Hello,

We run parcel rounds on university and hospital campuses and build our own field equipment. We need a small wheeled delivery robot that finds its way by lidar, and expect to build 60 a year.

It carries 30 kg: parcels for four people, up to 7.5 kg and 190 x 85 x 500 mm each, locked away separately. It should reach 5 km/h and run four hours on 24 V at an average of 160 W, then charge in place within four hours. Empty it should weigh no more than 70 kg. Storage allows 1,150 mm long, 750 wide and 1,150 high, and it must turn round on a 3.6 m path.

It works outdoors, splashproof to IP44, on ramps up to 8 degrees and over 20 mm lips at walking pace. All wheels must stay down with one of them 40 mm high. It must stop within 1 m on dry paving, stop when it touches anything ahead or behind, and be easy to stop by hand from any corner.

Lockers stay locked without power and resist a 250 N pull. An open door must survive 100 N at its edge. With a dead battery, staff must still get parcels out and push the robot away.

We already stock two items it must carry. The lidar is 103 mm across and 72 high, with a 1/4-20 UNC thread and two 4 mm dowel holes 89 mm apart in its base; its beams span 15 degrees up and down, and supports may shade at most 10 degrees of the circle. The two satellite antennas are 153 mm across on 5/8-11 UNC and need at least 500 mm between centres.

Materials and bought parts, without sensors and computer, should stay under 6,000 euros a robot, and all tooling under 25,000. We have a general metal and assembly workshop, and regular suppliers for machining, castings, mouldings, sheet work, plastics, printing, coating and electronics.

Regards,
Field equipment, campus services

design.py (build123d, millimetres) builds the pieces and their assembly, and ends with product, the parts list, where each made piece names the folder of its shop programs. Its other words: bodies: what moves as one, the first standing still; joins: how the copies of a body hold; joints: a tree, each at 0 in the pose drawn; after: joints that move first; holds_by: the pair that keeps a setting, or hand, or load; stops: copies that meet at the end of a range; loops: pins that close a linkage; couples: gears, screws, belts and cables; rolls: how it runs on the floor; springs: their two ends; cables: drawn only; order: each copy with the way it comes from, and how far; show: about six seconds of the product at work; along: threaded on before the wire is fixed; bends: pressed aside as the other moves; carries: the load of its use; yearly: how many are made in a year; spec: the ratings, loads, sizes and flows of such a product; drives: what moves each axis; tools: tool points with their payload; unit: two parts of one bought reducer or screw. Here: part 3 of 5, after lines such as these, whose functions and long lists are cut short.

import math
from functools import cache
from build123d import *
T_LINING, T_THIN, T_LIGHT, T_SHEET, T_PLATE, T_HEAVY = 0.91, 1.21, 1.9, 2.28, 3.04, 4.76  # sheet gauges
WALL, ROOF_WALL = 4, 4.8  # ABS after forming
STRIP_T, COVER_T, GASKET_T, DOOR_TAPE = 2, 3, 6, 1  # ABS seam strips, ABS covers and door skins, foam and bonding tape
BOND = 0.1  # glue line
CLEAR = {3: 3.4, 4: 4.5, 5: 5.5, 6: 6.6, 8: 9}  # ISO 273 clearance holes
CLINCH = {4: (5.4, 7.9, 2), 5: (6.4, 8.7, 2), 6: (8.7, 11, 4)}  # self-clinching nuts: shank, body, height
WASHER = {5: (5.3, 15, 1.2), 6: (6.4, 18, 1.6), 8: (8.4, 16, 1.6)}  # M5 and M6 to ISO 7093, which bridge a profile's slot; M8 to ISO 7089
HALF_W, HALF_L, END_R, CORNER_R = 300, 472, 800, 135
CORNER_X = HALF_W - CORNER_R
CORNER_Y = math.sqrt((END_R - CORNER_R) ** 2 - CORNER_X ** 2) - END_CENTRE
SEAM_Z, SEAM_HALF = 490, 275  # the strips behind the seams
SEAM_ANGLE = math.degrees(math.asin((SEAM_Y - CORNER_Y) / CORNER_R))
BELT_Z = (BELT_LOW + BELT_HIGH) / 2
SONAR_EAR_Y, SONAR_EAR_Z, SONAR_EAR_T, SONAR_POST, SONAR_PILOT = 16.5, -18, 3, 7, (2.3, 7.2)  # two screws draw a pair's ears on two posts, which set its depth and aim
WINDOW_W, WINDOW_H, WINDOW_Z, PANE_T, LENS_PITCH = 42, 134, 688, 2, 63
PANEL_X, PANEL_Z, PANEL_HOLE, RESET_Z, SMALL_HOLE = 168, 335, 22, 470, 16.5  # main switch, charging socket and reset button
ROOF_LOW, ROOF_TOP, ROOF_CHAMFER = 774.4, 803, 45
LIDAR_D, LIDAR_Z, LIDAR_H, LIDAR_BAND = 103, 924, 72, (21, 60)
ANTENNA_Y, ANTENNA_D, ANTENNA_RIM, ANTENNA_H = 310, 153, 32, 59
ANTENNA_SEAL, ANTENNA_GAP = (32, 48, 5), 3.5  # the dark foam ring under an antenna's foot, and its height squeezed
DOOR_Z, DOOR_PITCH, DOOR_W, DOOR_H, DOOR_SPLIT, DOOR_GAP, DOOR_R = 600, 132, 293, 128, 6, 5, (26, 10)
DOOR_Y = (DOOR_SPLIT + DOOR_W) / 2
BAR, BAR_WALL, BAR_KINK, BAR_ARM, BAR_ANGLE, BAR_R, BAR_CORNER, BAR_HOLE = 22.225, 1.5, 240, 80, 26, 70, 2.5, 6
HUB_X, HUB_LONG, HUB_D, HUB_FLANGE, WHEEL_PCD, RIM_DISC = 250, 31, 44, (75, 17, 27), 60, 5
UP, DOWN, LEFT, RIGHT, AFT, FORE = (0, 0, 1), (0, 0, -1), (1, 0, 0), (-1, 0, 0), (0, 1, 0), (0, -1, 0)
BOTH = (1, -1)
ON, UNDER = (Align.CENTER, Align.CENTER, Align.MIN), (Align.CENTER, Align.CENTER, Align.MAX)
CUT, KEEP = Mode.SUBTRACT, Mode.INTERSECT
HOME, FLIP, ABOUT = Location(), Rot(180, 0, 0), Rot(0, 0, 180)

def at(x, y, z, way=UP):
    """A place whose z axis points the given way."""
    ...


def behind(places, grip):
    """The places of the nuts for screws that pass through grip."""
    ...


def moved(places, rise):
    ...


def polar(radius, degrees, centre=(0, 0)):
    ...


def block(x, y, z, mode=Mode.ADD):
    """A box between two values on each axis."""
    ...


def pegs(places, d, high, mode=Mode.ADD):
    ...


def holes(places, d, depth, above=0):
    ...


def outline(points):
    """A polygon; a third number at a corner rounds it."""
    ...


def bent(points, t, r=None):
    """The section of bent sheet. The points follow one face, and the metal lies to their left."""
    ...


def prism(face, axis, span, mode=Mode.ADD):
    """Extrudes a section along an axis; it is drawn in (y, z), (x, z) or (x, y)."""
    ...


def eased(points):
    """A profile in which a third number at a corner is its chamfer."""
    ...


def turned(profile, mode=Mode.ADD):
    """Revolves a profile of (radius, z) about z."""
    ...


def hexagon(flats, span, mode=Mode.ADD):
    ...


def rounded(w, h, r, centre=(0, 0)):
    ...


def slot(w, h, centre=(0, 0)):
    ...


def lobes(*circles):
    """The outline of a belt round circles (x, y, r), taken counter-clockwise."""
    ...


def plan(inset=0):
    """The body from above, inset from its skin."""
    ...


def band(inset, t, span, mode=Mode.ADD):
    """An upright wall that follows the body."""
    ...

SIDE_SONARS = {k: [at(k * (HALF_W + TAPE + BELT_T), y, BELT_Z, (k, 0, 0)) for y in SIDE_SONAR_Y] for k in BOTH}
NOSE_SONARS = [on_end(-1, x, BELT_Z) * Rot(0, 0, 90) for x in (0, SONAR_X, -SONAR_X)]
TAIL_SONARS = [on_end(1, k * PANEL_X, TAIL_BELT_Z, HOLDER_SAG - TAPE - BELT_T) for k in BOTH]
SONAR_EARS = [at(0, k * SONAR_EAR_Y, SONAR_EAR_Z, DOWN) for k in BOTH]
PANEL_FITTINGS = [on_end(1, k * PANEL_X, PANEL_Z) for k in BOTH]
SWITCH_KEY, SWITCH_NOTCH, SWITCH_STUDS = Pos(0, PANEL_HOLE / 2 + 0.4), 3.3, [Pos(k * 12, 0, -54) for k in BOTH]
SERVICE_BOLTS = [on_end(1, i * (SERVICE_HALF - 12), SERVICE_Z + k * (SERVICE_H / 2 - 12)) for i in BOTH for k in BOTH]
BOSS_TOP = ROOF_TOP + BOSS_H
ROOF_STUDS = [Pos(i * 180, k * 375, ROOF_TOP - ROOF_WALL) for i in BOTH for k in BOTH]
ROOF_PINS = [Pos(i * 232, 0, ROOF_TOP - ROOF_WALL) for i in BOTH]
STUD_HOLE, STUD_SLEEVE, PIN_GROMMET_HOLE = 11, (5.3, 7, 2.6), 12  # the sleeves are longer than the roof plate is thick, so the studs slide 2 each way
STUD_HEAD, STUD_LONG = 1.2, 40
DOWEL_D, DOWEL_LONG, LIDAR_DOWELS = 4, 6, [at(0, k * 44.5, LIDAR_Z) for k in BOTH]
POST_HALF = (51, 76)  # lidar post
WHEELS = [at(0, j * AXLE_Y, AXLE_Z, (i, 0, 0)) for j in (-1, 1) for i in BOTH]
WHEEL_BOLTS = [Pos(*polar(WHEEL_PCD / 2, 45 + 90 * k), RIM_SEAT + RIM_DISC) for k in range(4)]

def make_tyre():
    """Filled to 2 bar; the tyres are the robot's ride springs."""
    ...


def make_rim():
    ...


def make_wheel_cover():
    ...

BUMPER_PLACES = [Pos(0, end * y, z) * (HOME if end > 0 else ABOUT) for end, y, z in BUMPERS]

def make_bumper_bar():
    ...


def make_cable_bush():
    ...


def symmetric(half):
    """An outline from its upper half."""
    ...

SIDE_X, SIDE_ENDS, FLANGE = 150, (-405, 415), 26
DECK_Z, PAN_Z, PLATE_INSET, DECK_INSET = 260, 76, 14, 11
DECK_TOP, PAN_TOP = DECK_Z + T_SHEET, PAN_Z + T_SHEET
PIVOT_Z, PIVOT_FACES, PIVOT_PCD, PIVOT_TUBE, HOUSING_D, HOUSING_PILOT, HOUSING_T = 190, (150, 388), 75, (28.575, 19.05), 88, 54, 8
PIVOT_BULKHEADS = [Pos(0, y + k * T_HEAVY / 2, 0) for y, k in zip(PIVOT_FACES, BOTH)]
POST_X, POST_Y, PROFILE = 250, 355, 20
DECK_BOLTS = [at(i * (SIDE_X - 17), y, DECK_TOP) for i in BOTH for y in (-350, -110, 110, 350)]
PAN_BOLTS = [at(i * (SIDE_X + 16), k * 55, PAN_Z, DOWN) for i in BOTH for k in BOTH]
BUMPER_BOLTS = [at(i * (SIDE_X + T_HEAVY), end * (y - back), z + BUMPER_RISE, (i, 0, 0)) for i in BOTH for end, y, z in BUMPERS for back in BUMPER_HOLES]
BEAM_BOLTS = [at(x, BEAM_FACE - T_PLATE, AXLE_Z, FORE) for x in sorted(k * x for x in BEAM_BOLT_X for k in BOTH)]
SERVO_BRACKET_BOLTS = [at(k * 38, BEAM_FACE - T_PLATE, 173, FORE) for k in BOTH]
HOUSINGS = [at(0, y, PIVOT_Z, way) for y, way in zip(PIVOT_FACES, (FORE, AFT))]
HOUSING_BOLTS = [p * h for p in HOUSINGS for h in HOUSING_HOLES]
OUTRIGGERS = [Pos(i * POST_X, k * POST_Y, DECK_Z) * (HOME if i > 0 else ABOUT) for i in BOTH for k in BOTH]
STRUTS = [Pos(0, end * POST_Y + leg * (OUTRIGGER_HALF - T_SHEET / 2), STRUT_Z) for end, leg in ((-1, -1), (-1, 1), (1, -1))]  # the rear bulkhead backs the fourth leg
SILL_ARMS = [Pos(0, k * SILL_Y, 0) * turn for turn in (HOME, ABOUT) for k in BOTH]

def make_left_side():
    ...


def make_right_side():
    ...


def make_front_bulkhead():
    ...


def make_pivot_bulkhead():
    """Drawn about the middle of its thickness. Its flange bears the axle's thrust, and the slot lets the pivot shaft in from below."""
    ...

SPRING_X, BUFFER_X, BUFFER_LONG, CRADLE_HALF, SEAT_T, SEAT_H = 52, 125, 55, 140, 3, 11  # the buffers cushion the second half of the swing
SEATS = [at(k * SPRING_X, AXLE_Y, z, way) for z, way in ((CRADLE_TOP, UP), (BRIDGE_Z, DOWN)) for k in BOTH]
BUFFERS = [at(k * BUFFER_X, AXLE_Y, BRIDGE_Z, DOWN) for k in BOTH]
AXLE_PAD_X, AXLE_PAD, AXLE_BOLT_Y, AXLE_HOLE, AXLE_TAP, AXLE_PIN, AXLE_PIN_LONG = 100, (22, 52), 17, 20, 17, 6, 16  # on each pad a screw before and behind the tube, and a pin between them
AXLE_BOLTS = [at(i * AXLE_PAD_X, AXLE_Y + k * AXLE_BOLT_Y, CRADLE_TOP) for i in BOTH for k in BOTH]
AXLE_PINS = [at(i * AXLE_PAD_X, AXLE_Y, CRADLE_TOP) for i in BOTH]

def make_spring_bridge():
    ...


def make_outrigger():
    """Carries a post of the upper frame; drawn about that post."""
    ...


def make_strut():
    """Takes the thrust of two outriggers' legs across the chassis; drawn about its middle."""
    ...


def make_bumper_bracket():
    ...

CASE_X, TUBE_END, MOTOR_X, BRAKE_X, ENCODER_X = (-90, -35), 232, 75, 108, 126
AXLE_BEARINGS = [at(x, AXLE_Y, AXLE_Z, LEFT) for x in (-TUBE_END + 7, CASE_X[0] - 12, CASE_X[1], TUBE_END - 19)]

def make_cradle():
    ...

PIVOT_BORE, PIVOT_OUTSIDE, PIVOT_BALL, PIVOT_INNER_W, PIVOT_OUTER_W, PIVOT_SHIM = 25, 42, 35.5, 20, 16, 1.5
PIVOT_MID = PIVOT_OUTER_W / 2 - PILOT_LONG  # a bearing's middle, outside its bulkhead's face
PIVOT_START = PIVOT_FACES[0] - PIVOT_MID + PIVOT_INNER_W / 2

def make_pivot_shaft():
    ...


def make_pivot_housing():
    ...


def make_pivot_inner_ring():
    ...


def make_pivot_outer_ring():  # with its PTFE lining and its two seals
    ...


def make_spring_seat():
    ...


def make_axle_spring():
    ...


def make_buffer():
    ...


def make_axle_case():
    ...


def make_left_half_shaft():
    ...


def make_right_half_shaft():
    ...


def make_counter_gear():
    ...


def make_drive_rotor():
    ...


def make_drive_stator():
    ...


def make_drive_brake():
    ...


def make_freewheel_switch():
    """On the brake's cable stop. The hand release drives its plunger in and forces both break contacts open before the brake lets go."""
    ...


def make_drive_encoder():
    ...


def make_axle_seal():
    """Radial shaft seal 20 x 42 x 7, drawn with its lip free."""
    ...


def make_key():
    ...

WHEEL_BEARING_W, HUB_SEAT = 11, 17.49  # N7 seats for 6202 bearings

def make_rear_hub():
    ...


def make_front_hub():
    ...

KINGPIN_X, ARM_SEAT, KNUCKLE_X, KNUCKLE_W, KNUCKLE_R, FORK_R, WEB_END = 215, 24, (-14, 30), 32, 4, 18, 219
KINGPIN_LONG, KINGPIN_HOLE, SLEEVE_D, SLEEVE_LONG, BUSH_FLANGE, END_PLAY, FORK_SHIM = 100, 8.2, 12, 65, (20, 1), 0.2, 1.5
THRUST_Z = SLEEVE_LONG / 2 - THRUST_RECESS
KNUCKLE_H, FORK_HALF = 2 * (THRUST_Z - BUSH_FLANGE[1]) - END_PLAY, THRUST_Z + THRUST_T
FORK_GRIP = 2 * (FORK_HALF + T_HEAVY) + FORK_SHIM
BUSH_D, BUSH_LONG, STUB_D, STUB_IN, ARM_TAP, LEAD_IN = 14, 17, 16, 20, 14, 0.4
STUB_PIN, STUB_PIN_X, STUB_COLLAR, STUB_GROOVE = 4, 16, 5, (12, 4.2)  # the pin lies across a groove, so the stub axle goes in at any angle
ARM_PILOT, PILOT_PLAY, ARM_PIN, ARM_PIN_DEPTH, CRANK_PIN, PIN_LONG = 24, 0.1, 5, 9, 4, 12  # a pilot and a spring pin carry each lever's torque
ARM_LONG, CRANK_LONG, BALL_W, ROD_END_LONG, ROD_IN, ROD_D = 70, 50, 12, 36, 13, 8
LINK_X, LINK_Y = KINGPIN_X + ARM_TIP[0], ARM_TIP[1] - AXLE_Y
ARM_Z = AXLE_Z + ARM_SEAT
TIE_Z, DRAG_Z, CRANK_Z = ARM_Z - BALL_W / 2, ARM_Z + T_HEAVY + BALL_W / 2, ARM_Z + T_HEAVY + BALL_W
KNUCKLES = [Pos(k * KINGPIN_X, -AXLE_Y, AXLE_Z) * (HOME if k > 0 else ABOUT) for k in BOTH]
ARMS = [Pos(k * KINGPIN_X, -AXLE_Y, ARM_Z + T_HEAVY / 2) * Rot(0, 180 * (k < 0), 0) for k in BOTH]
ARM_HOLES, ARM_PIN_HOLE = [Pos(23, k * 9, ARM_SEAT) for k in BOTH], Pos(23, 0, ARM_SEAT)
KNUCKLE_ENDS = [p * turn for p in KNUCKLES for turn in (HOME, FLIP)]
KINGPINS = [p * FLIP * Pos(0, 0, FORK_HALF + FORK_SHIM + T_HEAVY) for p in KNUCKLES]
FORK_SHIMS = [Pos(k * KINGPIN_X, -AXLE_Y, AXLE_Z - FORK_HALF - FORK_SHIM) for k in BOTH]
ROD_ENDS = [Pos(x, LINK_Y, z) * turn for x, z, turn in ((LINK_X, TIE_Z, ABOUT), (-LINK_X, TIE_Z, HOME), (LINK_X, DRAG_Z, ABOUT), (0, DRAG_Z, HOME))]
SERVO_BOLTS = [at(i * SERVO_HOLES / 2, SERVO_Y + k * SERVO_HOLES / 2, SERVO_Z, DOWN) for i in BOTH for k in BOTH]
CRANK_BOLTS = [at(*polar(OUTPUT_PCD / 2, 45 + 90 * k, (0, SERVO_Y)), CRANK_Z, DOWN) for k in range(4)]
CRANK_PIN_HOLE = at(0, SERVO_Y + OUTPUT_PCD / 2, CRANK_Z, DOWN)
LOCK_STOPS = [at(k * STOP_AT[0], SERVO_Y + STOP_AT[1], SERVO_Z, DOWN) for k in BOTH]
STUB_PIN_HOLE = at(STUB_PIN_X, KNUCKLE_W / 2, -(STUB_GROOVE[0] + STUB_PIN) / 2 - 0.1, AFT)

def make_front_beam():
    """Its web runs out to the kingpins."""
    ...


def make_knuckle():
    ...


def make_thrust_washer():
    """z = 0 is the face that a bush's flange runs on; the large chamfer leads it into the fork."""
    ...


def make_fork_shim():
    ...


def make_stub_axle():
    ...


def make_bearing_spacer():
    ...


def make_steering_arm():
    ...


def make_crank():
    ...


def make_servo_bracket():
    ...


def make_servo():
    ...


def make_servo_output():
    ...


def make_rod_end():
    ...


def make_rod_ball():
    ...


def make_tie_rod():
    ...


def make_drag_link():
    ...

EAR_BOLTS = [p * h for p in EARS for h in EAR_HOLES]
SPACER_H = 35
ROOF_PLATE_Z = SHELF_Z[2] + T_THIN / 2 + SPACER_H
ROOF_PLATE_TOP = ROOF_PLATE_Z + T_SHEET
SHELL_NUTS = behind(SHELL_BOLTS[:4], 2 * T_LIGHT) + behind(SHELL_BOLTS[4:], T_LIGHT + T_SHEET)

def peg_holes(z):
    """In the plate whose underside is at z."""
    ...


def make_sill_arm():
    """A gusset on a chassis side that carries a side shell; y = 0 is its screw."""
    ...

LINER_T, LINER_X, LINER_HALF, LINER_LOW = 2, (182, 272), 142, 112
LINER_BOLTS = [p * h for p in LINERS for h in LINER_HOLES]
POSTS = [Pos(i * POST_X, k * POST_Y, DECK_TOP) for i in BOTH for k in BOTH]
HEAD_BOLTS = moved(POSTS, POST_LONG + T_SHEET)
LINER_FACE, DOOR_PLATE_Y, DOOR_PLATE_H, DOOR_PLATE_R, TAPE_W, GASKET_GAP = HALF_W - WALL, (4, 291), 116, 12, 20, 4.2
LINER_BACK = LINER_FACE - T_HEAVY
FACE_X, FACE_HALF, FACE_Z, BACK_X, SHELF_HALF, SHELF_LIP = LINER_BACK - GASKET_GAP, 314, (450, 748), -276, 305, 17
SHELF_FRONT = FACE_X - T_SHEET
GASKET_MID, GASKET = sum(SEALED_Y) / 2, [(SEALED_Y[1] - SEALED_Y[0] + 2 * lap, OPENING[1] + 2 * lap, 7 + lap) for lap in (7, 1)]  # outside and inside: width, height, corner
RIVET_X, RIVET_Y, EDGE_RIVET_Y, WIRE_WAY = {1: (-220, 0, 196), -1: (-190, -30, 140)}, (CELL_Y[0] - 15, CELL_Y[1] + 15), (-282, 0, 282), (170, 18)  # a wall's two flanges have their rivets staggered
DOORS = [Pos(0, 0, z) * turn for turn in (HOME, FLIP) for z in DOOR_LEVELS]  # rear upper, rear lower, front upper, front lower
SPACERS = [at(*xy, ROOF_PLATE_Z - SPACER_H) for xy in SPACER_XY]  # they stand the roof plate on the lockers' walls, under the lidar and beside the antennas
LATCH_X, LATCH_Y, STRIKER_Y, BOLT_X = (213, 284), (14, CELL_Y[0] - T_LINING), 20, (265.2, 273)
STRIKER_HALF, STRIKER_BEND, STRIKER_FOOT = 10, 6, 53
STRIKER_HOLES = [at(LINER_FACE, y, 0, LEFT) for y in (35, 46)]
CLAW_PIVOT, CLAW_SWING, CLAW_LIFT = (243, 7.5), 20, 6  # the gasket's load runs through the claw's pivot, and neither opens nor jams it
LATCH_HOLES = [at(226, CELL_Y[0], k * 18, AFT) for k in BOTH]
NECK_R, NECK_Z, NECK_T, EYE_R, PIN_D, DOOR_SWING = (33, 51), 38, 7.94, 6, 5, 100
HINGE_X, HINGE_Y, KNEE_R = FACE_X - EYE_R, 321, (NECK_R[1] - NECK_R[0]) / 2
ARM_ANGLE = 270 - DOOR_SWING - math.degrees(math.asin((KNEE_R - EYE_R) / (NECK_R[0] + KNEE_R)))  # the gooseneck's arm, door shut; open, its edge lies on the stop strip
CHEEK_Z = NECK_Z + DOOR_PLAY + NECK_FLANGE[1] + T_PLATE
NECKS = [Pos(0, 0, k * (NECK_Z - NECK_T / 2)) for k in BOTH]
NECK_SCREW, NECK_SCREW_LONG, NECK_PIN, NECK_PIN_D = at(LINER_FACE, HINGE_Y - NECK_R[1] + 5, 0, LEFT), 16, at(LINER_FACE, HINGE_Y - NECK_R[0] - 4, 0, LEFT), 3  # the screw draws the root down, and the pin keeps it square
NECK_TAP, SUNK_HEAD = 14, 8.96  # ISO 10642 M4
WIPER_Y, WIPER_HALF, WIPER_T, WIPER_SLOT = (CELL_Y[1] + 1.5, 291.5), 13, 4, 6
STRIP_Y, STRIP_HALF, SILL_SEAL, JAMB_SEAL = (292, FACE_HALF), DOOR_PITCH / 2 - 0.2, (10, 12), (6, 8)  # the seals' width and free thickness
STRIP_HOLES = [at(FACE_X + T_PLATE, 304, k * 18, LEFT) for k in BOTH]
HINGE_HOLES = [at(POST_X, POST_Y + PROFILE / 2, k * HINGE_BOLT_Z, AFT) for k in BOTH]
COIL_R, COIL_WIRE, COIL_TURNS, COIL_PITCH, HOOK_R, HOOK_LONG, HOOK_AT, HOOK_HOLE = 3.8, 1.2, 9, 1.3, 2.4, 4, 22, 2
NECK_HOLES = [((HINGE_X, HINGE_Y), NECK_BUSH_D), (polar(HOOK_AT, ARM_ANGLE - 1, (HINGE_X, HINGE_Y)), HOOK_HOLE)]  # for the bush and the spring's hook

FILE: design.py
def make_stop_strip():
    """Green; welded across the hinge bracket. The goosenecks meet it when the door is open."""
    with BuildPart() as p:
        prism(rounded(STRIP_Y[1] - STRIP_Y[0], 2 * STRIP_HALF, 1, (sum(STRIP_Y) / 2, 0)), "x", (FACE_X, FACE_X + T_PLATE))
        holes(STRIP_HOLES, CLEAR[4], T_PLATE)
    return p.part


def make_sill_seal():  # foam tape between face frame and shell, squeezed to 9
    with BuildPart() as p:
        block((FACE_X, FACE_X + SILL_SEAL[1]), (-FACE_HALF, FACE_HALF), (DOOR_PITCH, DOOR_PITCH + SILL_SEAL[0]))
    return p.part


def make_jamb_seal():  # the same on a stop strip, squeezed to 5.9
    with BuildPart() as p:
        block((FACE_X + T_PLATE, FACE_X + T_PLATE + JAMB_SEAL[1]), (FACE_HALF - JAMB_SEAL[0], FACE_HALF), (-DOOR_PITCH / 2, DOOR_PITCH / 2))
    return p.part


def make_neck_wiper():  # closes on a gooseneck behind the face frame
    x = (SHELF_FRONT - WIPER_T, SHELF_FRONT)
    with BuildPart() as p:
        block(x, WIPER_Y, (-WIPER_HALF, WIPER_HALF))
        block(x, (HINGE_Y - NECK_R[1] - 1, WIPER_Y[1]), (-WIPER_SLOT / 2, WIPER_SLOT / 2), CUT)
    return p.part


def neck_outline():
    axis, (inner, outer) = (HINGE_X, HINGE_Y), NECK_R
    arc = lambda r: [polar(r, angle, axis) for angle in (ARM_ANGLE, 220, 270)]
    with BuildSketch() as s:
        with BuildLine():
            ThreePointArc(*arc(outer))
            Polyline(arc(outer)[2], (LINER_BACK, HINGE_Y - outer), (LINER_BACK, HINGE_Y - inner), arc(inner)[2])
            ThreePointArc(*arc(inner)[::-1])
            Line(arc(inner)[0], arc(outer)[0])
        make_face()
        add(lobes((*axis, EYE_R), (*polar(inner + KNEE_R, ARM_ANGLE, axis), KNEE_R)))
        fillet(s.vertices().sort_by_distance((*polar(inner, ARM_ANGLE + 15, axis), 0))[0], 2)
    face = s.sketch.face()
    return face if face.normal_at().Z > 0 else -face


def make_gooseneck():
    """Drawn about the middle of its thickness; its root stands on the liner's back."""
    face = neck_outline()
    with BuildPart() as p:
        prism(face, "z", (-NECK_T / 2, NECK_T / 2))
        for xy, d in NECK_HOLES:
            holes([at(*xy, NECK_T / 2)], d, NECK_T)
        holes([NECK_SCREW], 4, T_HEAVY + NECK_TAP)
        holes([NECK_PIN], NECK_PIN_D, PIN_LONG + 1)
    return p.part


def door_plate(inset=0):
    near, far = DOOR_PLATE_Y
    return rounded(far - near - 2 * inset, DOOR_PLATE_H - 2 * inset, max(DOOR_PLATE_R - inset, 5), ((near + far) / 2, 0))


def make_door_tape():  # acrylic foam; it shears as the skin grows and shrinks on the liner, so the door stays flat
    with BuildPart() as p:
        prism(door_plate() - door_plate(TAPE_W), "x", (LINER_FACE, LINER_FACE + DOOR_TAPE))
    return p.part


def make_door_liner():
    """A solid plate that shuts the locker by itself; the skin only covers it."""
    with BuildPart() as p:
        prism(door_plate(), "x", (LINER_BACK, LINER_FACE))
        with Locations(*STRIKER_HOLES, *(neck * NECK_SCREW for neck in NECKS)):
            CounterSinkHole(CLEAR[4] / 2, SUNK_HEAD / 2, T_HEAVY, 90)
        holes([neck * NECK_PIN for neck in NECKS], NECK_PIN_D, T_HEAVY)
    return p.part


def make_striker():
    """The claw rides over its ramp and drops into its notch; it has one on each edge, for a rear or a front door."""
    half, back, notch = STRIKER_HALF, LINER_BACK - T_PLATE - STRIKER_BEND - 1, (BOLT_X[0] - 0.3, BOLT_X[1] + 1)
    with BuildPart() as p:
        prism(bent([(LINER_BACK, STRIKER_FOOT), (LINER_BACK, STRIKER_Y), (back, STRIKER_Y)][::-1], T_PLATE, STRIKER_BEND), "z", (-half, half))
        prism(symmetric([(back, half), (notch[1], half), (notch[1], 4.5), (notch[0], 4.5), (notch[0], half), (notch[0] - 2, half), (notch[0] - 12, 3)]), "y", (STRIKER_Y, STRIKER_Y + T_PLATE))
        holes(STRIKER_HOLES, 4, T_HEAVY + T_PLATE)
    return p.part


def make_door_gasket():  # 6 mm foam, squeezed to 4.2
    with BuildPart() as p:
        prism(rounded(*GASKET[0], (GASKET_MID, 0)) - rounded(*GASKET[1], (GASKET_MID, 0)), "x", (LINER_BACK - GASKET_T, LINER_BACK))
    return p.part


def make_hinge_bracket():
    face, near, tip = POST_Y - PROFILE / 2, POST_X - PROFILE / 2, STRIP_Y[0]
    with BuildPart() as p:
        prism(bent([(tip, -CHEEK_Z), (face, -CHEEK_Z), (face, CHEEK_Z), (tip, CHEEK_Z)], T_PLATE), "x", (near, FACE_X))
        prism(outline([(near, tip), (FACE_X - 14, tip), (near, face - 14)]), "z", (-CHEEK_Z, CHEEK_Z), CUT)
        holes([at(HINGE_X, HINGE_Y, CHEEK_Z)], PIN_D, 2 * CHEEK_Z)
        holes(HINGE_HOLES, CLINCH[5][0], PROFILE + T_PLATE)
    return p.part


def make_hinge_pin():
    """The knurled neck bites into the bracket's upper cheek."""
    shank, neck = PIN_D / 2 - 0.02, PIN_D / 2 + 0.02
    with BuildPart() as p:
        turned(eased([(0, -90), (shank, -90, 0.8), (shank, -T_PLATE), (neck, 0.3 - T_PLATE), (neck, 0), (4, 0), (4, 2, 0.4), (0, 2)]))
    return p.part


def door_spring_path():
    """The wire's corners: the tip on the bracket, the coil's two ends, the hook's corner and its tip; and the headings of the two legs."""
    axis, low = (HINGE_X, HINGE_Y), NECK_T - NECK_Z + HOOK_R + 0.7
    leave, arrive = ARM_ANGLE - math.degrees(math.asin(COIL_R / HOOK_AT)), 315
    top = low + COIL_PITCH * (COIL_TURNS + (arrive - leave) / 360)
    start, end, hook = polar(COIL_R, arrive + 90, axis), polar(COIL_R, leave + 90, axis), polar(HOOK_AT, ARM_ANGLE, axis)
    reach = (POST_Y - PROFILE / 2 - T_PLATE - COIL_WIRE / 2 * math.cos(math.radians(45)) - start[1]) * math.sqrt(2)
    return [(*polar(reach, arrive - 180, start), top), (*start, top), (*end, low), (*hook, low), (*hook, low - HOOK_R - HOOK_LONG + 0.4)], arrive, leave


def make_door_spring():
    (tip, start, end, corner, hook), _, _ = door_spring_path()
    with BuildPart() as p:
        with Locations((HINGE_X, HINGE_Y, end[2] - COIL_WIRE / 2 - 0.02)):
            Cylinder(COIL_R + COIL_WIRE / 2 + 0.02, start[2] - end[2] + COIL_WIRE + 0.04, align=ON)
            Cylinder(COIL_R - COIL_WIRE / 2 - 0.02, start[2] - end[2] + COIL_WIRE + 0.04, align=ON, mode=CUT)
        for points in ((start, tip), (end, corner, hook)):
            with BuildLine(mode=Mode.PRIVATE) as leg:
                FilletPolyline(*points, radius=HOOK_R) if len(points) > 2 else Line(*points)
            sweep(Plane(points[0], z_dir=Vector(points[1]) - Vector(points[0])) * Face(Wire.make_circle(COIL_WIRE / 2)), Wire(leg.edges()))
    return p.part


def make_latch():
    with BuildPart() as p:
        block(LATCH_X, LATCH_Y, (-27, 29))
        block((LATCH_X[0] - 6, LATCH_X[0]), (LATCH_Y[0] + 2, LATCH_Y[0] + 10), (-6, 6))  # socket
        block((BOLT_X[0] - 16, LATCH_X[1]), (STRIKER_Y - 2.5, STRIKER_Y + 5.5), (-11, 11), CUT)
        block((CLAW_PIVOT[0] - 8, BOLT_X[1] + 1), (STRIKER_Y - 3.55, STRIKER_Y + 6.55), (0.5, 27), CUT)
        pegs([at(CLAW_PIVOT[0], LATCH_Y[0], CLAW_PIVOT[1], AFT)], 4, LATCH_Y[1] - LATCH_Y[0])
        holes(LATCH_HOLES, 4, 11)
    return p.part


def make_latch_bolt():
    """A claw: the motor's cam lifts it, and it springs over the striker's ramp when the door is pushed shut."""
    (x, z), (near, far) = CLAW_PIVOT, BOLT_X
    with BuildPart() as p:
        prism(outline([(x - 5, z - 5, 4), (x + 4, z - 5, 2), (x + 6, 11), (near, 11), (near, 5.3), (near + 2, 5.3), (far, 11), (far, 16), (x - 5, 16, 4)]), "y", (STRIKER_Y - 3.5, STRIKER_Y + 6.5))
        pegs([at(x, LATCH_Y[0], z, AFT)], 4.06, LATCH_Y[1] - LATCH_Y[0], CUT)
    return p.part


# ---- Electrics
TRAY_X, TRAY_Y, MOUNT_H = (22, 248), (-285, 265), 15
TRAY_Z = DECK_TOP + MOUNT_H
TRAY_TOP = TRAY_Z + T_SHEET
MOUNTS = [at(x, k * 190, DECK_TOP) for x in (35, 235) for k in BOTH]
UNIT_FOOT, UNIT_EAR, SOCKET_H = 2, 14, 6
UNITS = {  # place; width, length and height; sockets
    "Drive controller": (Pos(-205, 105, DECK_TOP), (105, 150, 42), 8),
    "Safety relay": (Pos(-205, -95, DECK_TOP), (70, 110, 36), 14),
    "Contactor": (Pos(-65, 215, DECK_TOP), (50, 64, 44), 6),
    "19 V converter": (Pos(-65, -210, DECK_TOP), (74, 74, 32), 2),
    "12 V converter": (Pos(-65, -95, DECK_TOP), (74, 74, 32), 8),
    "5 V converter": (Pos(-65, 20, DECK_TOP), (46, 50, 22), 2),
    "Fuse box": (Pos(-60, 397, DECK_TOP) * Rot(0, 0, 90), (72, 80, 34), 10),
    "Breaker": (Pos(70, 392, DECK_TOP) * Rot(0, 0, 90), (44, 50, 36), 2),
    "Charge guard": (Pos(-195, 310, DECK_TOP) * Rot(0, 0, 90), (50, 40, 26), 2),
    "Computer": (Pos(135, -160, TRAY_TOP), (160, 200, 56), 10),
    "Router": (Pos(85, 25, TRAY_TOP), (70, 80, 26), 4),
    "Satellite receiver": (Pos(185, 25, TRAY_TOP), (70, 80, 28), 4),
    "Inertial unit": (Pos(0, 0, ROOF_PLATE_TOP), (36, 40, 18), 1)}
BOARD_SIZE, BOARD_T, BOARD_HOLES, STANDOFF_H, PLUG_H = (130, 70), 1.6, [(i * 60, k * 30) for i in BOTH for k in BOTH], 10, 7
BOARDS = [Pos(135, y, TRAY_Z + STANDOFF_H) for y in (220, 130)]  # lock board, sensor board
SUPPLY_PLUG, CAN_PLUG = (-42, -27), (-24, -27)
LATCH_PLUGS, SONAR_PLUGS, LAMP_PLUGS = [(x, 27) for x in (-39, -13, 13, 39)], [(12 * k, 27) for k in range(-4, 5)], [(26, -27), (42, -27)]
BOARD_BOLTS = [p * Pos(*h, BOARD_T) for p in BOARDS for h in BOARD_HOLES]
FAN_W, FAN_H, FAN_HOLES, FILTER_H = 80, 25, 71.5, 8
FANS = [at(-70, -380, DECK_TOP), at(65, 322, DECK_TOP)]  # inlet, outlet
FAN_PLACES = [FANS[0], FANS[1] * Pos(0, 0, FAN_H) * FLIP]  # a fan blows toward its struts: the front one up into the body, the rear one down and out
FAN_CORNERS = [Pos(i * FAN_HOLES / 2, k * FAN_HOLES / 2, FAN_H) for i in BOTH for k in BOTH]
FAN_BOLTS = [p * c for p in FANS for c in FAN_CORNERS]
GROMMET_HOLE = 26
DRAIN_HOLE, DRAINS = 10, [*(at(i * 215, k * 395, DECK_Z) for i in BOTH for k in BOTH), *(at(268, k * 120, DECK_Z) for k in BOTH)]  # at the deck's corners and under the doors
RELEASE = at(100, 432, DECK_TOP)  # the brake's hand release, behind the service cover
WAYS = {"battery": (-62, 130), "drive": (-50, 318), "servo": (0, -164), "front edge": (0, -425), "rear edge": (18, 432), "lidar": (36, 0), "stop": (-165, -328)}
GROMMETS = [at(*xy, ROOF_PLATE_Z if name in ("lidar", "stop") else DECK_Z) for name, xy in WAYS.items()]
LIDAR_POST_BOLTS = [at(i * 38, k * (POST_HALF[1] + 16), ROOF_PLATE_TOP + T_SHEET) for i in BOTH for k in BOTH]
DOWEL_PRESS = DOWEL_D - 0.03
CAMERA_Y, CAMERA_BACK = -HALF_L + 10, -432
CAMERA_BOLTS = [at(0, CAMERA_BACK + T_LIGHT, WINDOW_Z + k * 35, AFT) for k in BOTH]
CAMERA_BRACKET_BOLTS = [at(k * 14, CAMERA_BACK + 20, ROOF_PLATE_TOP) for k in BOTH]
SPACER_BOLTS = moved(SPACERS, SPACER_H + T_SHEET)
STALKS = [at(0, k * ANTENNA_Y, ROOF_PLATE_TOP) for k in (-1, 1)]
STALK_H, ANTENNA_THREAD, STALK_PILOT, STALK_FLATS = BOSS_TOP + ANTENNA_GAP - ROOF_PLATE_TOP, (15.875, 25.4 / 11), 14, (21, 8)
COLLAR_D, COLLAR_T, COLLAR_TOP = 36, 3, BOSS_TOP - ROOF_WALL - ROOF_PLATE_TOP  # the roof lies on this collar, so the stalk alone sets the foam's squeeze
STALK = [(3.25, -16), (6, -16, 1), (6, -5), (4.8, -5), (4.8, -2), (STALK_PILOT / 2, -2, 0.4), (STALK_PILOT / 2, 0), (12, 0, 0.5), (12, COLLAR_TOP - COLLAR_T), (COLLAR_D / 2, COLLAR_TOP - COLLAR_T, 0.5),
         (COLLAR_D / 2, COLLAR_TOP, 0.5), (12, COLLAR_TOP), (12, STALK_H, 0.5), (6.4, STALK_H), (6.4, STALK_H + 4), (ANTENNA_THREAD[0] / 2, STALK_H + 4), (ANTENNA_THREAD[0] / 2, STALK_H + 16, 1.5), (3.25, STALK_H + 16)]  # M12 below, 5/8-11 UNC above


def unit_holes(name):
    w, long, _ = UNITS[name][1]
    return [Pos(x, k * (long + UNIT_EAR) / 2, UNIT_FOOT) for x in ((-w / 2 + 15, w / 2 - 15) if w > 120 else (0,)) for k in BOTH]


def unit_bolts(z):
    """The screws of all units that stand on the plate whose top is at z."""
    return [place * h for name, (place, _, _) in UNITS.items() if abs(place.position.Z - z) < 0.01 for h in unit_holes(name)]


def sockets(name):
    _, (w, long, high), count = UNITS[name]
    columns = (0,) if count < 4 else (-26, -8) if name == "Fuse box" else (-w / 4, w / 4)
    rows = count // len(columns)
    return [Pos(x, long * ((k + 0.5) / rows - 0.5), high + SOCKET_H) for x in columns for k in range(rows)]


def make_unit(name):
    """A bought electrical unit: a case on a flanged foot, with keyed sockets on its lid."""
    w, long, high = UNITS[name][1]
    with BuildPart() as p:
        prism(rounded(w, long + 2 * UNIT_EAR, 4), "z", (0, UNIT_FOOT))
        prism(rounded(w, long, 4), "z", (0, high))
        if w > 72:  # cooling fins
            for x in (k * w * f for k in BOTH for f in (0.04, 0.12, 0.38, 0.44)):
                block((x - 1.2, x + 1.2), (-long / 2, long / 2), (high - 7, high), CUT)
        if name == "Fuse box":  # its fuses stand toward the service cover, clear of the cables
            with Locations(*[(21, 9 * (k - 3.5), high) for k in range(8)]):
                Box(19, 5, 8, align=ON)
        with Locations(*sockets(name)):
            Box(11, 11, SOCKET_H + 1, align=UNDER)
        holes(unit_holes(name), CLEAR[4], UNIT_FOOT)
    return p.part


def make_deck():
    with BuildPart() as p:
        prism(plan(DECK_INSET), "z", (DECK_Z, DECK_TOP))
        holes(DECK_BOLTS + POSTS, CLEAR[6], T_SHEET)
        peg_holes(DECK_Z)
        holes(SHELL_NUTS[4:], CLINCH[4][0], T_SHEET)
        holes(unit_bolts(DECK_TOP) + MOUNTS + LINER_BOLTS + EAR_BOLTS, CLINCH[4][0], 8)
        holes(FANS, FAN_W - 4, T_SHEET)
        holes(FAN_BOLTS, CLEAR[4], FAN_H + T_SHEET)
        pegs(GROMMETS[:5], GROMMET_HOLE, T_SHEET, CUT)
        pegs(DRAINS, DRAIN_HOLE, T_SHEET, CUT)
        holes([RELEASE], 12.3, T_SHEET)
    return p.part


def make_deck_seal():  # a rebated foam strip round the deck; the shells squeeze its overhang from 10 to 7
    span, dent = (DECK_Z, DECK_Z + 12), [polar(CORNER_R + out, SEAM_ANGLE + turn, (CORNER_X, CORNER_Y)) for out, turn in ((-5, -8), (15, -8), (15, 7), (-5, 7))]
    with BuildPart() as p:
        band(DECK_INSET - 10, 18, span)
        prism(plan(DECK_INSET), "z", (DECK_Z, DECK_TOP), CUT)
        for i in BOTH:
            for k in BOTH:  # drawn pressed back where it passes the seam strips
                prism(outline([(i * x, k * y) for x, y in dent]), "z", span, CUT)
    return p.part


def make_tray():
    with BuildPart() as p:
        prism(rounded(TRAY_X[1] - TRAY_X[0], TRAY_Y[1] - TRAY_Y[0], 10, (sum(TRAY_X) / 2, sum(TRAY_Y) / 2)), "z", (TRAY_Z, TRAY_TOP))
        for place, size in ((UNITS["Computer"][0], (130, 150)), *((UNITS[name][0], (54, 64)) for name in ("Router", "Satellite receiver")), *((board, (100, 54)) for board in BOARDS)):
            prism(rounded(*size, 15, tuple(place.position)[:2]), "z", (TRAY_Z, TRAY_TOP), CUT)
        pegs(MOUNTS, CLEAR[4], 2 * MOUNT_H, CUT)
        holes(unit_bolts(TRAY_TOP), CLINCH[4][0], 8)
        holes(BOARD_BOLTS, 4.2, 2 * STANDOFF_H)
    return p.part


def make_roof_plate():
    with BuildPart() as p:
        prism(plan(PLATE_INSET), "z", (ROOF_PLATE_Z, ROOF_PLATE_TOP))
        for i in BOTH:
            for k in BOTH:
                for window in (rounded(170, 240, 30, (i * 150, k * 165)), rounded(110, 70, 25, (i * 95, k * 385))):
                    prism(window, "z", (ROOF_PLATE_Z, ROOF_PLATE_TOP), CUT)
        holes(HEAD_BOLTS, CLEAR[6], T_SHEET)
        peg_holes(ROOF_PLATE_Z)
        holes(ROOF_STUDS, STUD_HOLE, STUD_LONG)
        holes(ROOF_PINS, PIN_GROMMET_HOLE, STUD_LONG)
        holes(CAMERA_BRACKET_BOLTS + SPACER_BOLTS, CLEAR[4], T_SHEET)
        holes(LIDAR_POST_BOLTS + unit_bolts(ROOF_PLATE_TOP), CLINCH[4][0], 8)
        holes(STALKS, STALK_PILOT + 0.3, T_SHEET)
        pegs(GROMMETS[5:], GROMMET_HOLE, T_SHEET, CUT)
    return p.part


def make_roof_spacer():
    with BuildPart() as p:
        hexagon(7, (0, SPACER_H))
        pegs([FLIP], 4, 6)
        holes([Pos(0, 0, SPACER_H)], 4, 10)
    return p.part


def make_lidar_post():
    (w, half), top = POST_HALF, LIDAR_Z - T_SHEET
    leg, foot = half - T_SHEET, half + 26
    with BuildPart() as p:
        prism(bent([(-foot, ROOF_PLATE_TOP), (-leg, ROOF_PLATE_TOP), (-leg, top), (leg, top), (leg, ROOF_PLATE_TOP), (foot, ROOF_PLATE_TOP)], T_SHEET), "x", (-w, w))
        holes([at(0, 0, LIDAR_Z)], 6.8, T_SHEET)
        holes(LIDAR_DOWELS, DOWEL_PRESS, T_SHEET)
        prism(rounded(18, 40, 6, (0, LIDAR_Z - 32)), "y", (leg, half), CUT)  # for the lidar's cable
        holes(LIDAR_POST_BOLTS, CLEAR[4], T_SHEET)
    return p.part


def make_camera_bracket():
    with BuildPart() as p:
        prism(bent([(CAMERA_BACK + 32, ROOF_PLATE_Z), (CAMERA_BACK, ROOF_PLATE_Z), (CAMERA_BACK, WINDOW_Z - 50)], T_LIGHT), "x", (-24, 24))
        holes(CAMERA_BOLTS, CLEAR[4], T_LIGHT)
        holes(CAMERA_BRACKET_BOLTS, CLINCH[4][0], 6)
        holes([at(0, CAMERA_BACK + T_LIGHT, WINDOW_Z, AFT)], 18, T_LIGHT)  # for the plug
    return p.part


def make_camera():
    lenses = [at(0, CAMERA_Y, WINDOW_Z + k * LENS_PITCH / 2, FORE) for k in BOTH]
    with BuildPart() as p:
        prism(slot(WINDOW_W, WINDOW_H - 2, (0, WINDOW_Z)), "y", (CAMERA_Y, CAMERA_BACK))
        pegs(lenses, 24, 4)
        holes(moved(lenses, 4), 13, 3)
        holes(CAMERA_BOLTS, 4, 11)
    return p.part


def make_antenna_stalk():
    with BuildPart() as p:
        turned(eased(STALK))
        for k in BOTH:  # spanner flats
            block((k * STALK_FLATS[0] / 2, k * 15), (-15, 15), (STALK_H - STALK_FLATS[1], STALK_H), CUT)
    return p.part


def circuit_board():
    prism(rounded(*BOARD_SIZE, 3), "z", (0, BOARD_T))
    pegs([Pos(*h) for h in BOARD_HOLES], 3.2, BOARD_T, CUT)


def make_lock_board():
    with BuildPart() as p:
        circuit_board()
    return p.part


def make_sensor_board():
    with BuildPart() as p:
        circuit_board()
    return p.part

def make_fan():
    with BuildPart() as p:
        prism(rounded(FAN_W, FAN_W, 4), "z", (0, FAN_H))
        pegs([HOME], FAN_W - 4, FAN_H, CUT)
        pegs([Pos(0, 0, 2)], 32, FAN_H - 2)
        with Locations((0, 0, FAN_H - 1.5)):
            Box(FAN_W - 2, 4, 3)
            Box(4, FAN_W - 2, 3)
        with Locations(*[Rot(0, 0, 360 * k / 7) * Pos(25, 0, 11) * Rot(40, 0, 0) for k in range(7)]):
            Box(22, 18, 1.2)
        holes(FAN_CORNERS, CLEAR[4], FAN_H)
    return p.part


def make_fan_filter():
    with BuildPart() as p:
        prism(rounded(FAN_W + 2, FAN_W + 2, 4), "z", (-T_SHEET - FILTER_H, -T_SHEET))
        for k in range(-3, 4):
            prism(outline([(9 * k - 7, -T_SHEET), (9 * k, -T_SHEET), (9 * k + 7, -T_SHEET - FILTER_H), (9 * k, -T_SHEET - FILTER_H)]), "x", (-30, 30), CUT)  # louvres
        holes(FAN_CORNERS, 4, 2 * FAN_H)
    return p.part


def make_rubber_mount():
    with BuildPart() as p:
        turned([(0, -8), (2, -8), (2, 0), (7.5, 0), (7.5, MOUNT_H), (2, MOUNT_H), (2, MOUNT_H - 7), (0, MOUNT_H - 7)])
    return p.part


def grommet(r, t, lip):
    turned([(r - 2, -2), (r, -2), (r + 0.8, -0.8), (r + 0.8, 0), (r, 0), (r, t), (r + lip, t), (r + lip, t + 2), (r - 2, t + 2)])


def make_grommet():  # its membrane is pierced and closes on each cable; drawn open
    with BuildPart() as p:
        grommet(GROMMET_HOLE / 2, T_SHEET, 3)
    return p.part


def make_shelf_grommet():
    with BuildPart() as p:
        grommet(WIRE_WAY[1] / 2, T_THIN, 1.5)
    return p.part


def make_pin_grommet():
    with BuildPart() as p:
        grommet(PIN_GROMMET_HOLE / 2, T_SHEET, 1.5)
    return p.part


def make_drain():
    """A duckbill: water runs out, and spray stays outside."""
    r = DRAIN_HOLE / 2
    with BuildPart() as p:
        turned([(1, -12), (2, -12), (r + 1, -2), (r + 1, 0), (r, 0), (r, T_SHEET), (r + 1.5, T_SHEET), (r + 1.5, T_SHEET + 0.8), (r - 1.5, T_SHEET + 0.8), (r - 1.5, -2)])
    return p.part


def make_release_handle():
    """Pulled and turned, it holds the brake off, and the freewheel switch bars the drive."""
    with BuildPart() as p:
        turned([(0, -26), (4, -26), (4, -12), (6, -12), (6, 0), (9, 0), (9, 5), (3, 5), (3, 58), (0, 58)])
        pegs([at(-20, 0, 58, LEFT)], 11, 40)
    return p.part


def make_main_switch():
    """Fitted from behind, with its nut outside; two M6 studs take the cables' lugs."""
    seat = -WALL - 0.34
    with BuildPart() as p:
        turned([(0, -40), (23, -40, 3), (23, seat), (PANEL_HOLE / 2, seat), (PANEL_HOLE / 2, 8), (0, 8)])
        pegs([SWITCH_KEY * Pos(0, 0, seat)], SWITCH_NOTCH - 0.5, WALL - 1)
        pegs(SWITCH_STUDS, 6, 15)
        block((-3, 3), (-10, 10), (8, 26))  # key
    return p.part


def make_reset_button():
    with BuildPart() as p:
        turned([(0, -26), (6.5, -26), (6.5, -16), (8, -16), (8, 0), (10, 0), (10, 3, 1), (6, 3), (6, 4.5, 1), (0, 4.5)])
    return p.part


def make_charging_socket():
    with BuildPart() as p:
        turned([(0, -36), (10, -36), (10, -18), (PANEL_HOLE / 2, -18), (PANEL_HOLE / 2, 0), (16, 0), (16, 3), (14, 3), (14, 14, 2), (0, 14)])  # with its cap on
    return p.part


# ---- Standard parts
BUTTON_HEAD = {3: (5.7, 1.65, 2), 4: (7.6, 2.2, 2.5), 5: (9.5, 2.75, 3), 6: (10.5, 3.3, 4), 8: (14, 4.4, 5)}  # ISO 7380: head, its height, key
CAP_HEAD = {6: (10, 6, 5), 6.35: (9.5, 6.35, 4.76), 8: (13, 8, 6)}  # ISO 4762


@cache
def screw(d, long, cap=False):
    head, high, key = (CAP_HEAD if cap else BUTTON_HEAD)[d]
    crown = [(head / 2, high, 0.3)] if cap else [(head / 2, 0.15 * high), (0.45 * head, 0.42 * high), (0.62 * key, high)]
    with BuildPart() as p:
        turned(eased([(0, -long), (d / 2, -long, 0.12 * d), (d / 2, 0), (head / 2, 0), *crown, (0, high)]))
        hexagon(key, (0.45 * high, high), CUT)
    return p.part


@cache
def sunk_screw(long):
    """ISO 10642 M4; z = 0 is the top of its head."""
    with BuildPart() as p:
        turned(eased([(0, -long), (2, -long, 0.5), (2, 2 - SUNK_HEAD / 2), (SUNK_HEAD / 2, 0), (0, 0)]))
        hexagon(2.5, (-1.5, 0), CUT)
    return p.part


@cache
def tapping_screw(d, length):
    """ISO 7049."""
    head, high, point, cross, deep = {2.9: (5.5, 2.4, 2.3, 2.8, 1.4), 4.2: (8, 3.1, 3.4, 4.4, 2)}[d]
    with BuildPart() as p:
        turned([(0, -length), (d / 2, point - length), (d / 2, 0), (head / 2, 0), (head / 2, high, high / 2), (0, high)])
        for w, long in ((cross / 4, cross), (cross, cross / 4)):
            block((-w / 2, w / 2), (-long / 2, long / 2), (high - deep, high), CUT)
    return p.part


@cache
def nut(d, flats, high, collar=0):
    with BuildPart() as p:
        hexagon(flats, (0, high))
        if collar:
            pegs([Pos(0, 0, high)], 0.9 * flats, collar)
        pegs([HOME], d, high + collar, CUT)
    return p.part


@cache
def clinch_nut(d):
    shank, body, high = CLINCH[d]
    with BuildPart() as p:
        turned([(d / 2, -0.9), (shank / 2, -0.9), (shank / 2, 0), (body / 2, 0), (body / 2, high), (d / 2, high)])
    return p.part


@cache
def ring(bore, outside, high, low=0, ease=0):
    with BuildPart() as p:
        pegs([Pos(0, 0, low)], outside, high)
        if bore:
            pegs([Pos(0, 0, low)], bore, high, CUT)
        if ease:
            chamfer(p.edges().filter_by(GeomType.CIRCLE), ease)
    return p.part


@cache
def flanged_bush(shaft, seat, long, flange):
    """z = 0 is the face that its flange lies on."""
    bore, outside, (d, t) = shaft / 2 + 0.015, seat / 2 + 0.015, flange
    with BuildPart() as p:
        turned(eased([(bore, t - long), (outside, t - long, 0.4), (outside, 0), (d / 2, 0), (d / 2, t), (bore, t, 0.4)]))
    return p.part


def spring_pin(d, long):
    return ring(0.6 * d, d + 0.04, long, -long, 0.3)


@cache
def rivet(grip):
    with BuildPart() as p:
        turned([(0, -grip - 1.8), (1.6, -grip - 1.3), (2.6, -grip), (1.5, -grip), (1.5, 0), (2.6, 0), (1.6, 1.3), (0, 1.8)])
    return p.part


# ---- Where the small parts sit
SIDE_NUTS = behind(DECK_BOLTS + PAN_BOLTS, 2 * T_SHEET) + behind(BUMPER_BOLTS, T_HEAVY + T_SHEET)
BULKHEAD_NUTS, BEAM_NUTS = behind(HOUSING_BOLTS, HOUSING_T + T_HEAVY), behind(BEAM_BOLTS, T_PLATE + T_HEAVY)
DECK_NUTS = behind(unit_bolts(DECK_TOP), UNIT_FOOT + T_SHEET) + behind(MOUNTS, T_SHEET) + behind(LINER_BOLTS, LINER_T + T_SHEET) + behind(EAR_BOLTS, T_LIGHT + T_SHEET)
TRAY_NUTS = behind(unit_bolts(TRAY_TOP), UNIT_FOOT + T_SHEET)
ROOF_PLATE_NUTS = behind(LIDAR_POST_BOLTS, 2 * T_SHEET) + behind(unit_bolts(ROOF_PLATE_TOP), UNIT_FOOT + T_SHEET)
STUD_SLEEVES = moved(ROOF_STUDS, ROOF_PLATE_Z - ROOF_TOP + ROOF_WALL)
STUD_WASHERS = moved(STUD_SLEEVES, STUD_SLEEVE[2]) + behind(STUD_SLEEVES, 0)
PANEL_NUTS = [PANEL_FITTINGS[0], *behind(PANEL_FITTINGS[1:], WALL + 0.15)]
HINGE_BOLTS, LATCH_BOLTS = [p * h for p in DOORS for h in HINGE_HOLES], [p * h for p in DOORS for h in LATCH_HOLES]
ARM_BOLTS = moved([p * h for p in KNUCKLES for h in ARM_HOLES], T_HEAVY)
BUSHES, THRUSTS = moved(KNUCKLE_ENDS, KNUCKLE_H / 2), moved(KNUCKLE_ENDS, THRUST_Z)
ARM_PINS = [p * ARM_PIN_HOLE * Pos(0, 0, T_HEAVY) for p in KNUCKLES]
LINK_BOLTS = [at(-LINK_X, LINK_Y, ARM_Z + T_HEAVY), at(0, LINK_Y, ARM_Z + T_HEAVY, DOWN)]
LINK_NUTS = [at(k * LINK_X, LINK_Y, ARM_Z - BALL_W, DOWN) for k in BOTH] + [at(0, LINK_Y, CRANK_Z + T_HEAVY)]
LOCK_NUTS = [p * at(ROD_END_LONG, 0, 0, LEFT) for p in ROD_ENDS]
HUBS = moved(WHEELS, HUB_X)
STUB_PINS = [p * STUB_PIN_HOLE for p in KNUCKLES]
WHEEL_BEARINGS = [p * Pos(0, 0, z) for p in HUBS[:2] for z in (0, HUB_LONG - WHEEL_BEARING_W)]
SONARS = NOSE_SONARS + SIDE_SONARS[1] + SIDE_SONARS[-1] + TAIL_SONARS
SENSOR_BOLTS = moved([p * ear for p in SONARS for ear in SONAR_EARS], SONAR_EAR_T)
ABOUT_BELT = Pos(0, 0, BELT_Z) * Rot(0, 180, 0)
SEAM_STRIPS = [Pos(0, 0, SEAM_Z) * turn for turn in (HOME, FLIP, ABOUT, ABOUT * FLIP)]
SKINS = [Pos(HALF_W - COVER_T / 2, i * DOOR_Y, DOOR_Z + k * DOOR_PITCH / 2) * Rot(0, 180 * (k < 0), 180 * (i < 0)) for i in BOTH for k in BOTH]
DOOR_FIELD = [Pos(0, 0, DOOR_Z) * turn for turn in (HOME, FLIP)]
LIDAR_PLACE = Pos(0, 0, LIDAR_Z)
SERVICE_INSERTS = moved(SERVICE_BOLTS, -WALL - BOND)


def copies(places, piece):
    return [place * piece for place in places]


if __name__ == "__main__":
    assembly = Compound(children=[
        HOME * make_left_side(),  # Left chassis side-1
        HOME * make_right_side(),  # Right chassis side-1
        HOME * make_front_bulkhead(),  # Front bulkhead-1
        *copies(PIVOT_BULKHEADS, make_pivot_bulkhead()),  # Pivot bulkhead
        HOME * make_spring_bridge(),  # Spring bridge-1
        *copies(OUTRIGGERS, make_outrigger()),  # Outrigger
        *copies(STRUTS, make_strut()),  # Strut
        *copies(SILL_ARMS, make_sill_arm()),  # Sill arm
        *copies(SIDE_NUTS, clinch_nut(6)),  # Side nut
        *copies(BULKHEAD_NUTS, clinch_nut(6)),  # Bulkhead nut
        *copies(behind(BUFFERS, T_PLATE), clinch_nut(6)),  # Buffer nut
        *copies(behind(SEATS[2:], T_PLATE), clinch_nut(5)),  # Seat nut
        *copies(BUFFERS, make_buffer()),  # Buffer
        *copies(SEATS, make_spring_seat()),  # Spring seat
        *copies(moved(SEATS, SEAT_H), screw(5, 16)),  # Seat screw
        *copies(moved(SEATS[:2], SEAT_T), make_axle_spring()),  # Axle spring
        HOME * make_cradle(),  # Cradle-1
        at(0, PIVOT_START + PIVOT_SHIM, PIVOT_Z, AFT) * make_pivot_shaft(),  # Pivot shaft-1
        at(0, PIVOT_START, PIVOT_Z, AFT) * ring(25.1, 35, PIVOT_SHIM),  # Pivot shim-1
        *copies(HOUSINGS, make_pivot_housing()),  # Pivot housing
        *copies(moved(HOUSINGS, PIVOT_MID), make_pivot_inner_ring()),  # Pivot inner ring
        *copies(moved(HOUSINGS, PIVOT_MID), make_pivot_outer_ring()),  # Pivot outer ring
        *copies(HOUSING_BOLTS, screw(6, 20, True)),  # Housing screw
        HOME * make_axle_case(),  # Axle case-1
        *copies(AXLE_BEARINGS, ring(20, 42, 12)),  # Axle bearing
        *copies(moved(WHEELS[2:], TUBE_END - 7), make_axle_seal()),  # Axle seal
        WHEELS[2] * make_left_half_shaft(),  # Left half shaft-1
        WHEELS[3] * make_right_half_shaft(),  # Right half shaft-1
        HOME * make_counter_gear(),  # Counter gear-1
        HOME * make_drive_rotor(),  # Drive rotor-1
        HOME * make_drive_stator(),  # Drive stator-1
        HOME * make_drive_brake(),  # Drive brake-1
        HOME * make_drive_encoder(),  # Drive encoder-1
        HOME * make_freewheel_switch(),  # Freewheel switch-1
        *copies(AXLE_PINS, spring_pin(AXLE_PIN, AXLE_PIN_LONG)),  # Axle pin
        *copies(AXLE_BOLTS, ring(*WASHER[8])),  # Axle washer
        *copies(moved(AXLE_BOLTS, WASHER[8][2]), screw(8, 20, True)),  # Axle screw
        *copies(WHEELS[2:], make_key()),  # Key
        *copies(HUBS[2:], make_rear_hub()),  # Rear hub
        HOME * make_front_beam(),  # Front beam-1
        *copies(BEAM_BOLTS, screw(8, 20, True)),  # Beam screw
        *copies(BEAM_NUTS, nut(8, 13, 6.8, 2.4)),  # Beam nut
        *copies(KNUCKLES, make_knuckle()),  # Knuckle
        *copies(BUSHES, flanged_bush(SLEEVE_D, BUSH_D, BUSH_LONG, BUSH_FLANGE)),  # Kingpin bush
        *copies(KNUCKLES, ring(KINGPIN_HOLE, SLEEVE_D - 0.03, SLEEVE_LONG, -SLEEVE_LONG / 2, 0.3)),  # Kingpin sleeve
        *copies(THRUSTS, make_thrust_washer()),  # Thrust washer
        *copies(FORK_SHIMS, make_fork_shim()),  # Fork shim
        *copies(KINGPINS, screw(8, KINGPIN_LONG, True)),  # Kingpin
        *copies(behind(KINGPINS, FORK_GRIP), ring(*WASHER[8])),  # Kingpin washer
        *copies(behind(KINGPINS, FORK_GRIP + WASHER[8][2]), nut(8, 13, 6.8, 2.4)),  # Kingpin nut
        *copies(HUBS[:2], make_stub_axle()),  # Stub axle
        *copies(STUB_PINS, spring_pin(STUB_PIN, KNUCKLE_W)),  # Stub pin
        *copies(ARMS, make_steering_arm()),  # Steering arm
        *copies(ARM_BOLTS, screw(6, 14)),  # Arm screw
        *copies(ARM_PINS, spring_pin(ARM_PIN, PIN_LONG)),  # Arm pin
        *copies(HUBS[:2], make_front_hub()),  # Front hub
        *copies(WHEEL_BEARINGS, ring(15, 21.4, WHEEL_BEARING_W, ease=0.5)),  # Wheel inner ring
        *copies(WHEEL_BEARINGS, ring(21.5, 35, WHEEL_BEARING_W, ease=0.5)),  # Wheel outer ring
        *copies(moved(HUBS[:2], WHEEL_BEARING_W), make_bearing_spacer()),  # Bearing spacer
        *copies(moved(HUBS, HUB_LONG), ring(10.5, 21, 4)),  # Hub washer
        *copies(moved(HUBS, HUB_LONG + 4), nut(10, 16, 8.4, 3)),  # Hub nut
        HOME * make_servo_bracket(),  # Servo bracket-1
        *copies(behind(SERVO_BRACKET_BOLTS, 2 * T_PLATE), clinch_nut(6)),  # Servo bracket nut
        *copies(SERVO_BRACKET_BOLTS, screw(6, 12)),  # Servo bracket screw
        *copies(LOCK_STOPS, screw(8, 16, True)),  # Lock stop
        *copies(behind(LOCK_STOPS, T_PLATE), nut(8, 13, 6.8, 2.4)),  # Lock stop nut
        HOME * make_servo(),  # Steering servo-1
        HOME * make_servo_output(),  # Servo output-1
        *copies(SERVO_BOLTS, screw(5, 12)),  # Servo screw
        HOME * make_crank(),  # Crank-1
        *copies(CRANK_BOLTS, screw(4, 10)),  # Crank screw
        CRANK_PIN_HOLE * spring_pin(CRANK_PIN, PIN_LONG),  # Crank pin-1
        at(0, LINK_Y, TIE_Z, LEFT) * make_tie_rod(),  # Tie rod-1
        at(LINK_X / 2, LINK_Y, DRAG_Z, LEFT) * make_drag_link(),  # Drag link-1
        *copies(ROD_ENDS, make_rod_end()),  # Rod end
        *copies(ROD_ENDS, make_rod_ball()),  # Rod ball
        *copies(LOCK_NUTS, nut(8, 13, 4)),  # Lock nut
        at(LINK_X, LINK_Y, CRANK_Z) * screw(8, 40),  # Long link screw-1
        *copies(LINK_BOLTS, screw(8, 30)),  # Link screw
        *copies(LINK_NUTS, nut(8, 13, 6.8, 2.4)),  # Link nut
        *copies(WHEELS, make_rim()),  # Rim
        *copies(WHEELS, make_tyre()),  # Tyre
        *copies([p * b for p in WHEELS for b in WHEEL_BOLTS], screw(6, 16)),  # Wheel screw
        *copies(WHEELS, make_wheel_cover()),  # Wheel cover
        *copies(BUMPER_PLACES, make_bumper_bar()),  # Bumper bar
        *copies([p * Pos(k * (SIDE_X + T_HEAVY / 2), 0, 0) for p in BUMPER_PLACES for k in BOTH], make_bumper_bracket()),  # Bumper bracket
        *copies([p * at(0, -BAR / 2, 0, FORE) for p in BUMPER_PLACES], make_cable_bush()),  # Cable bush
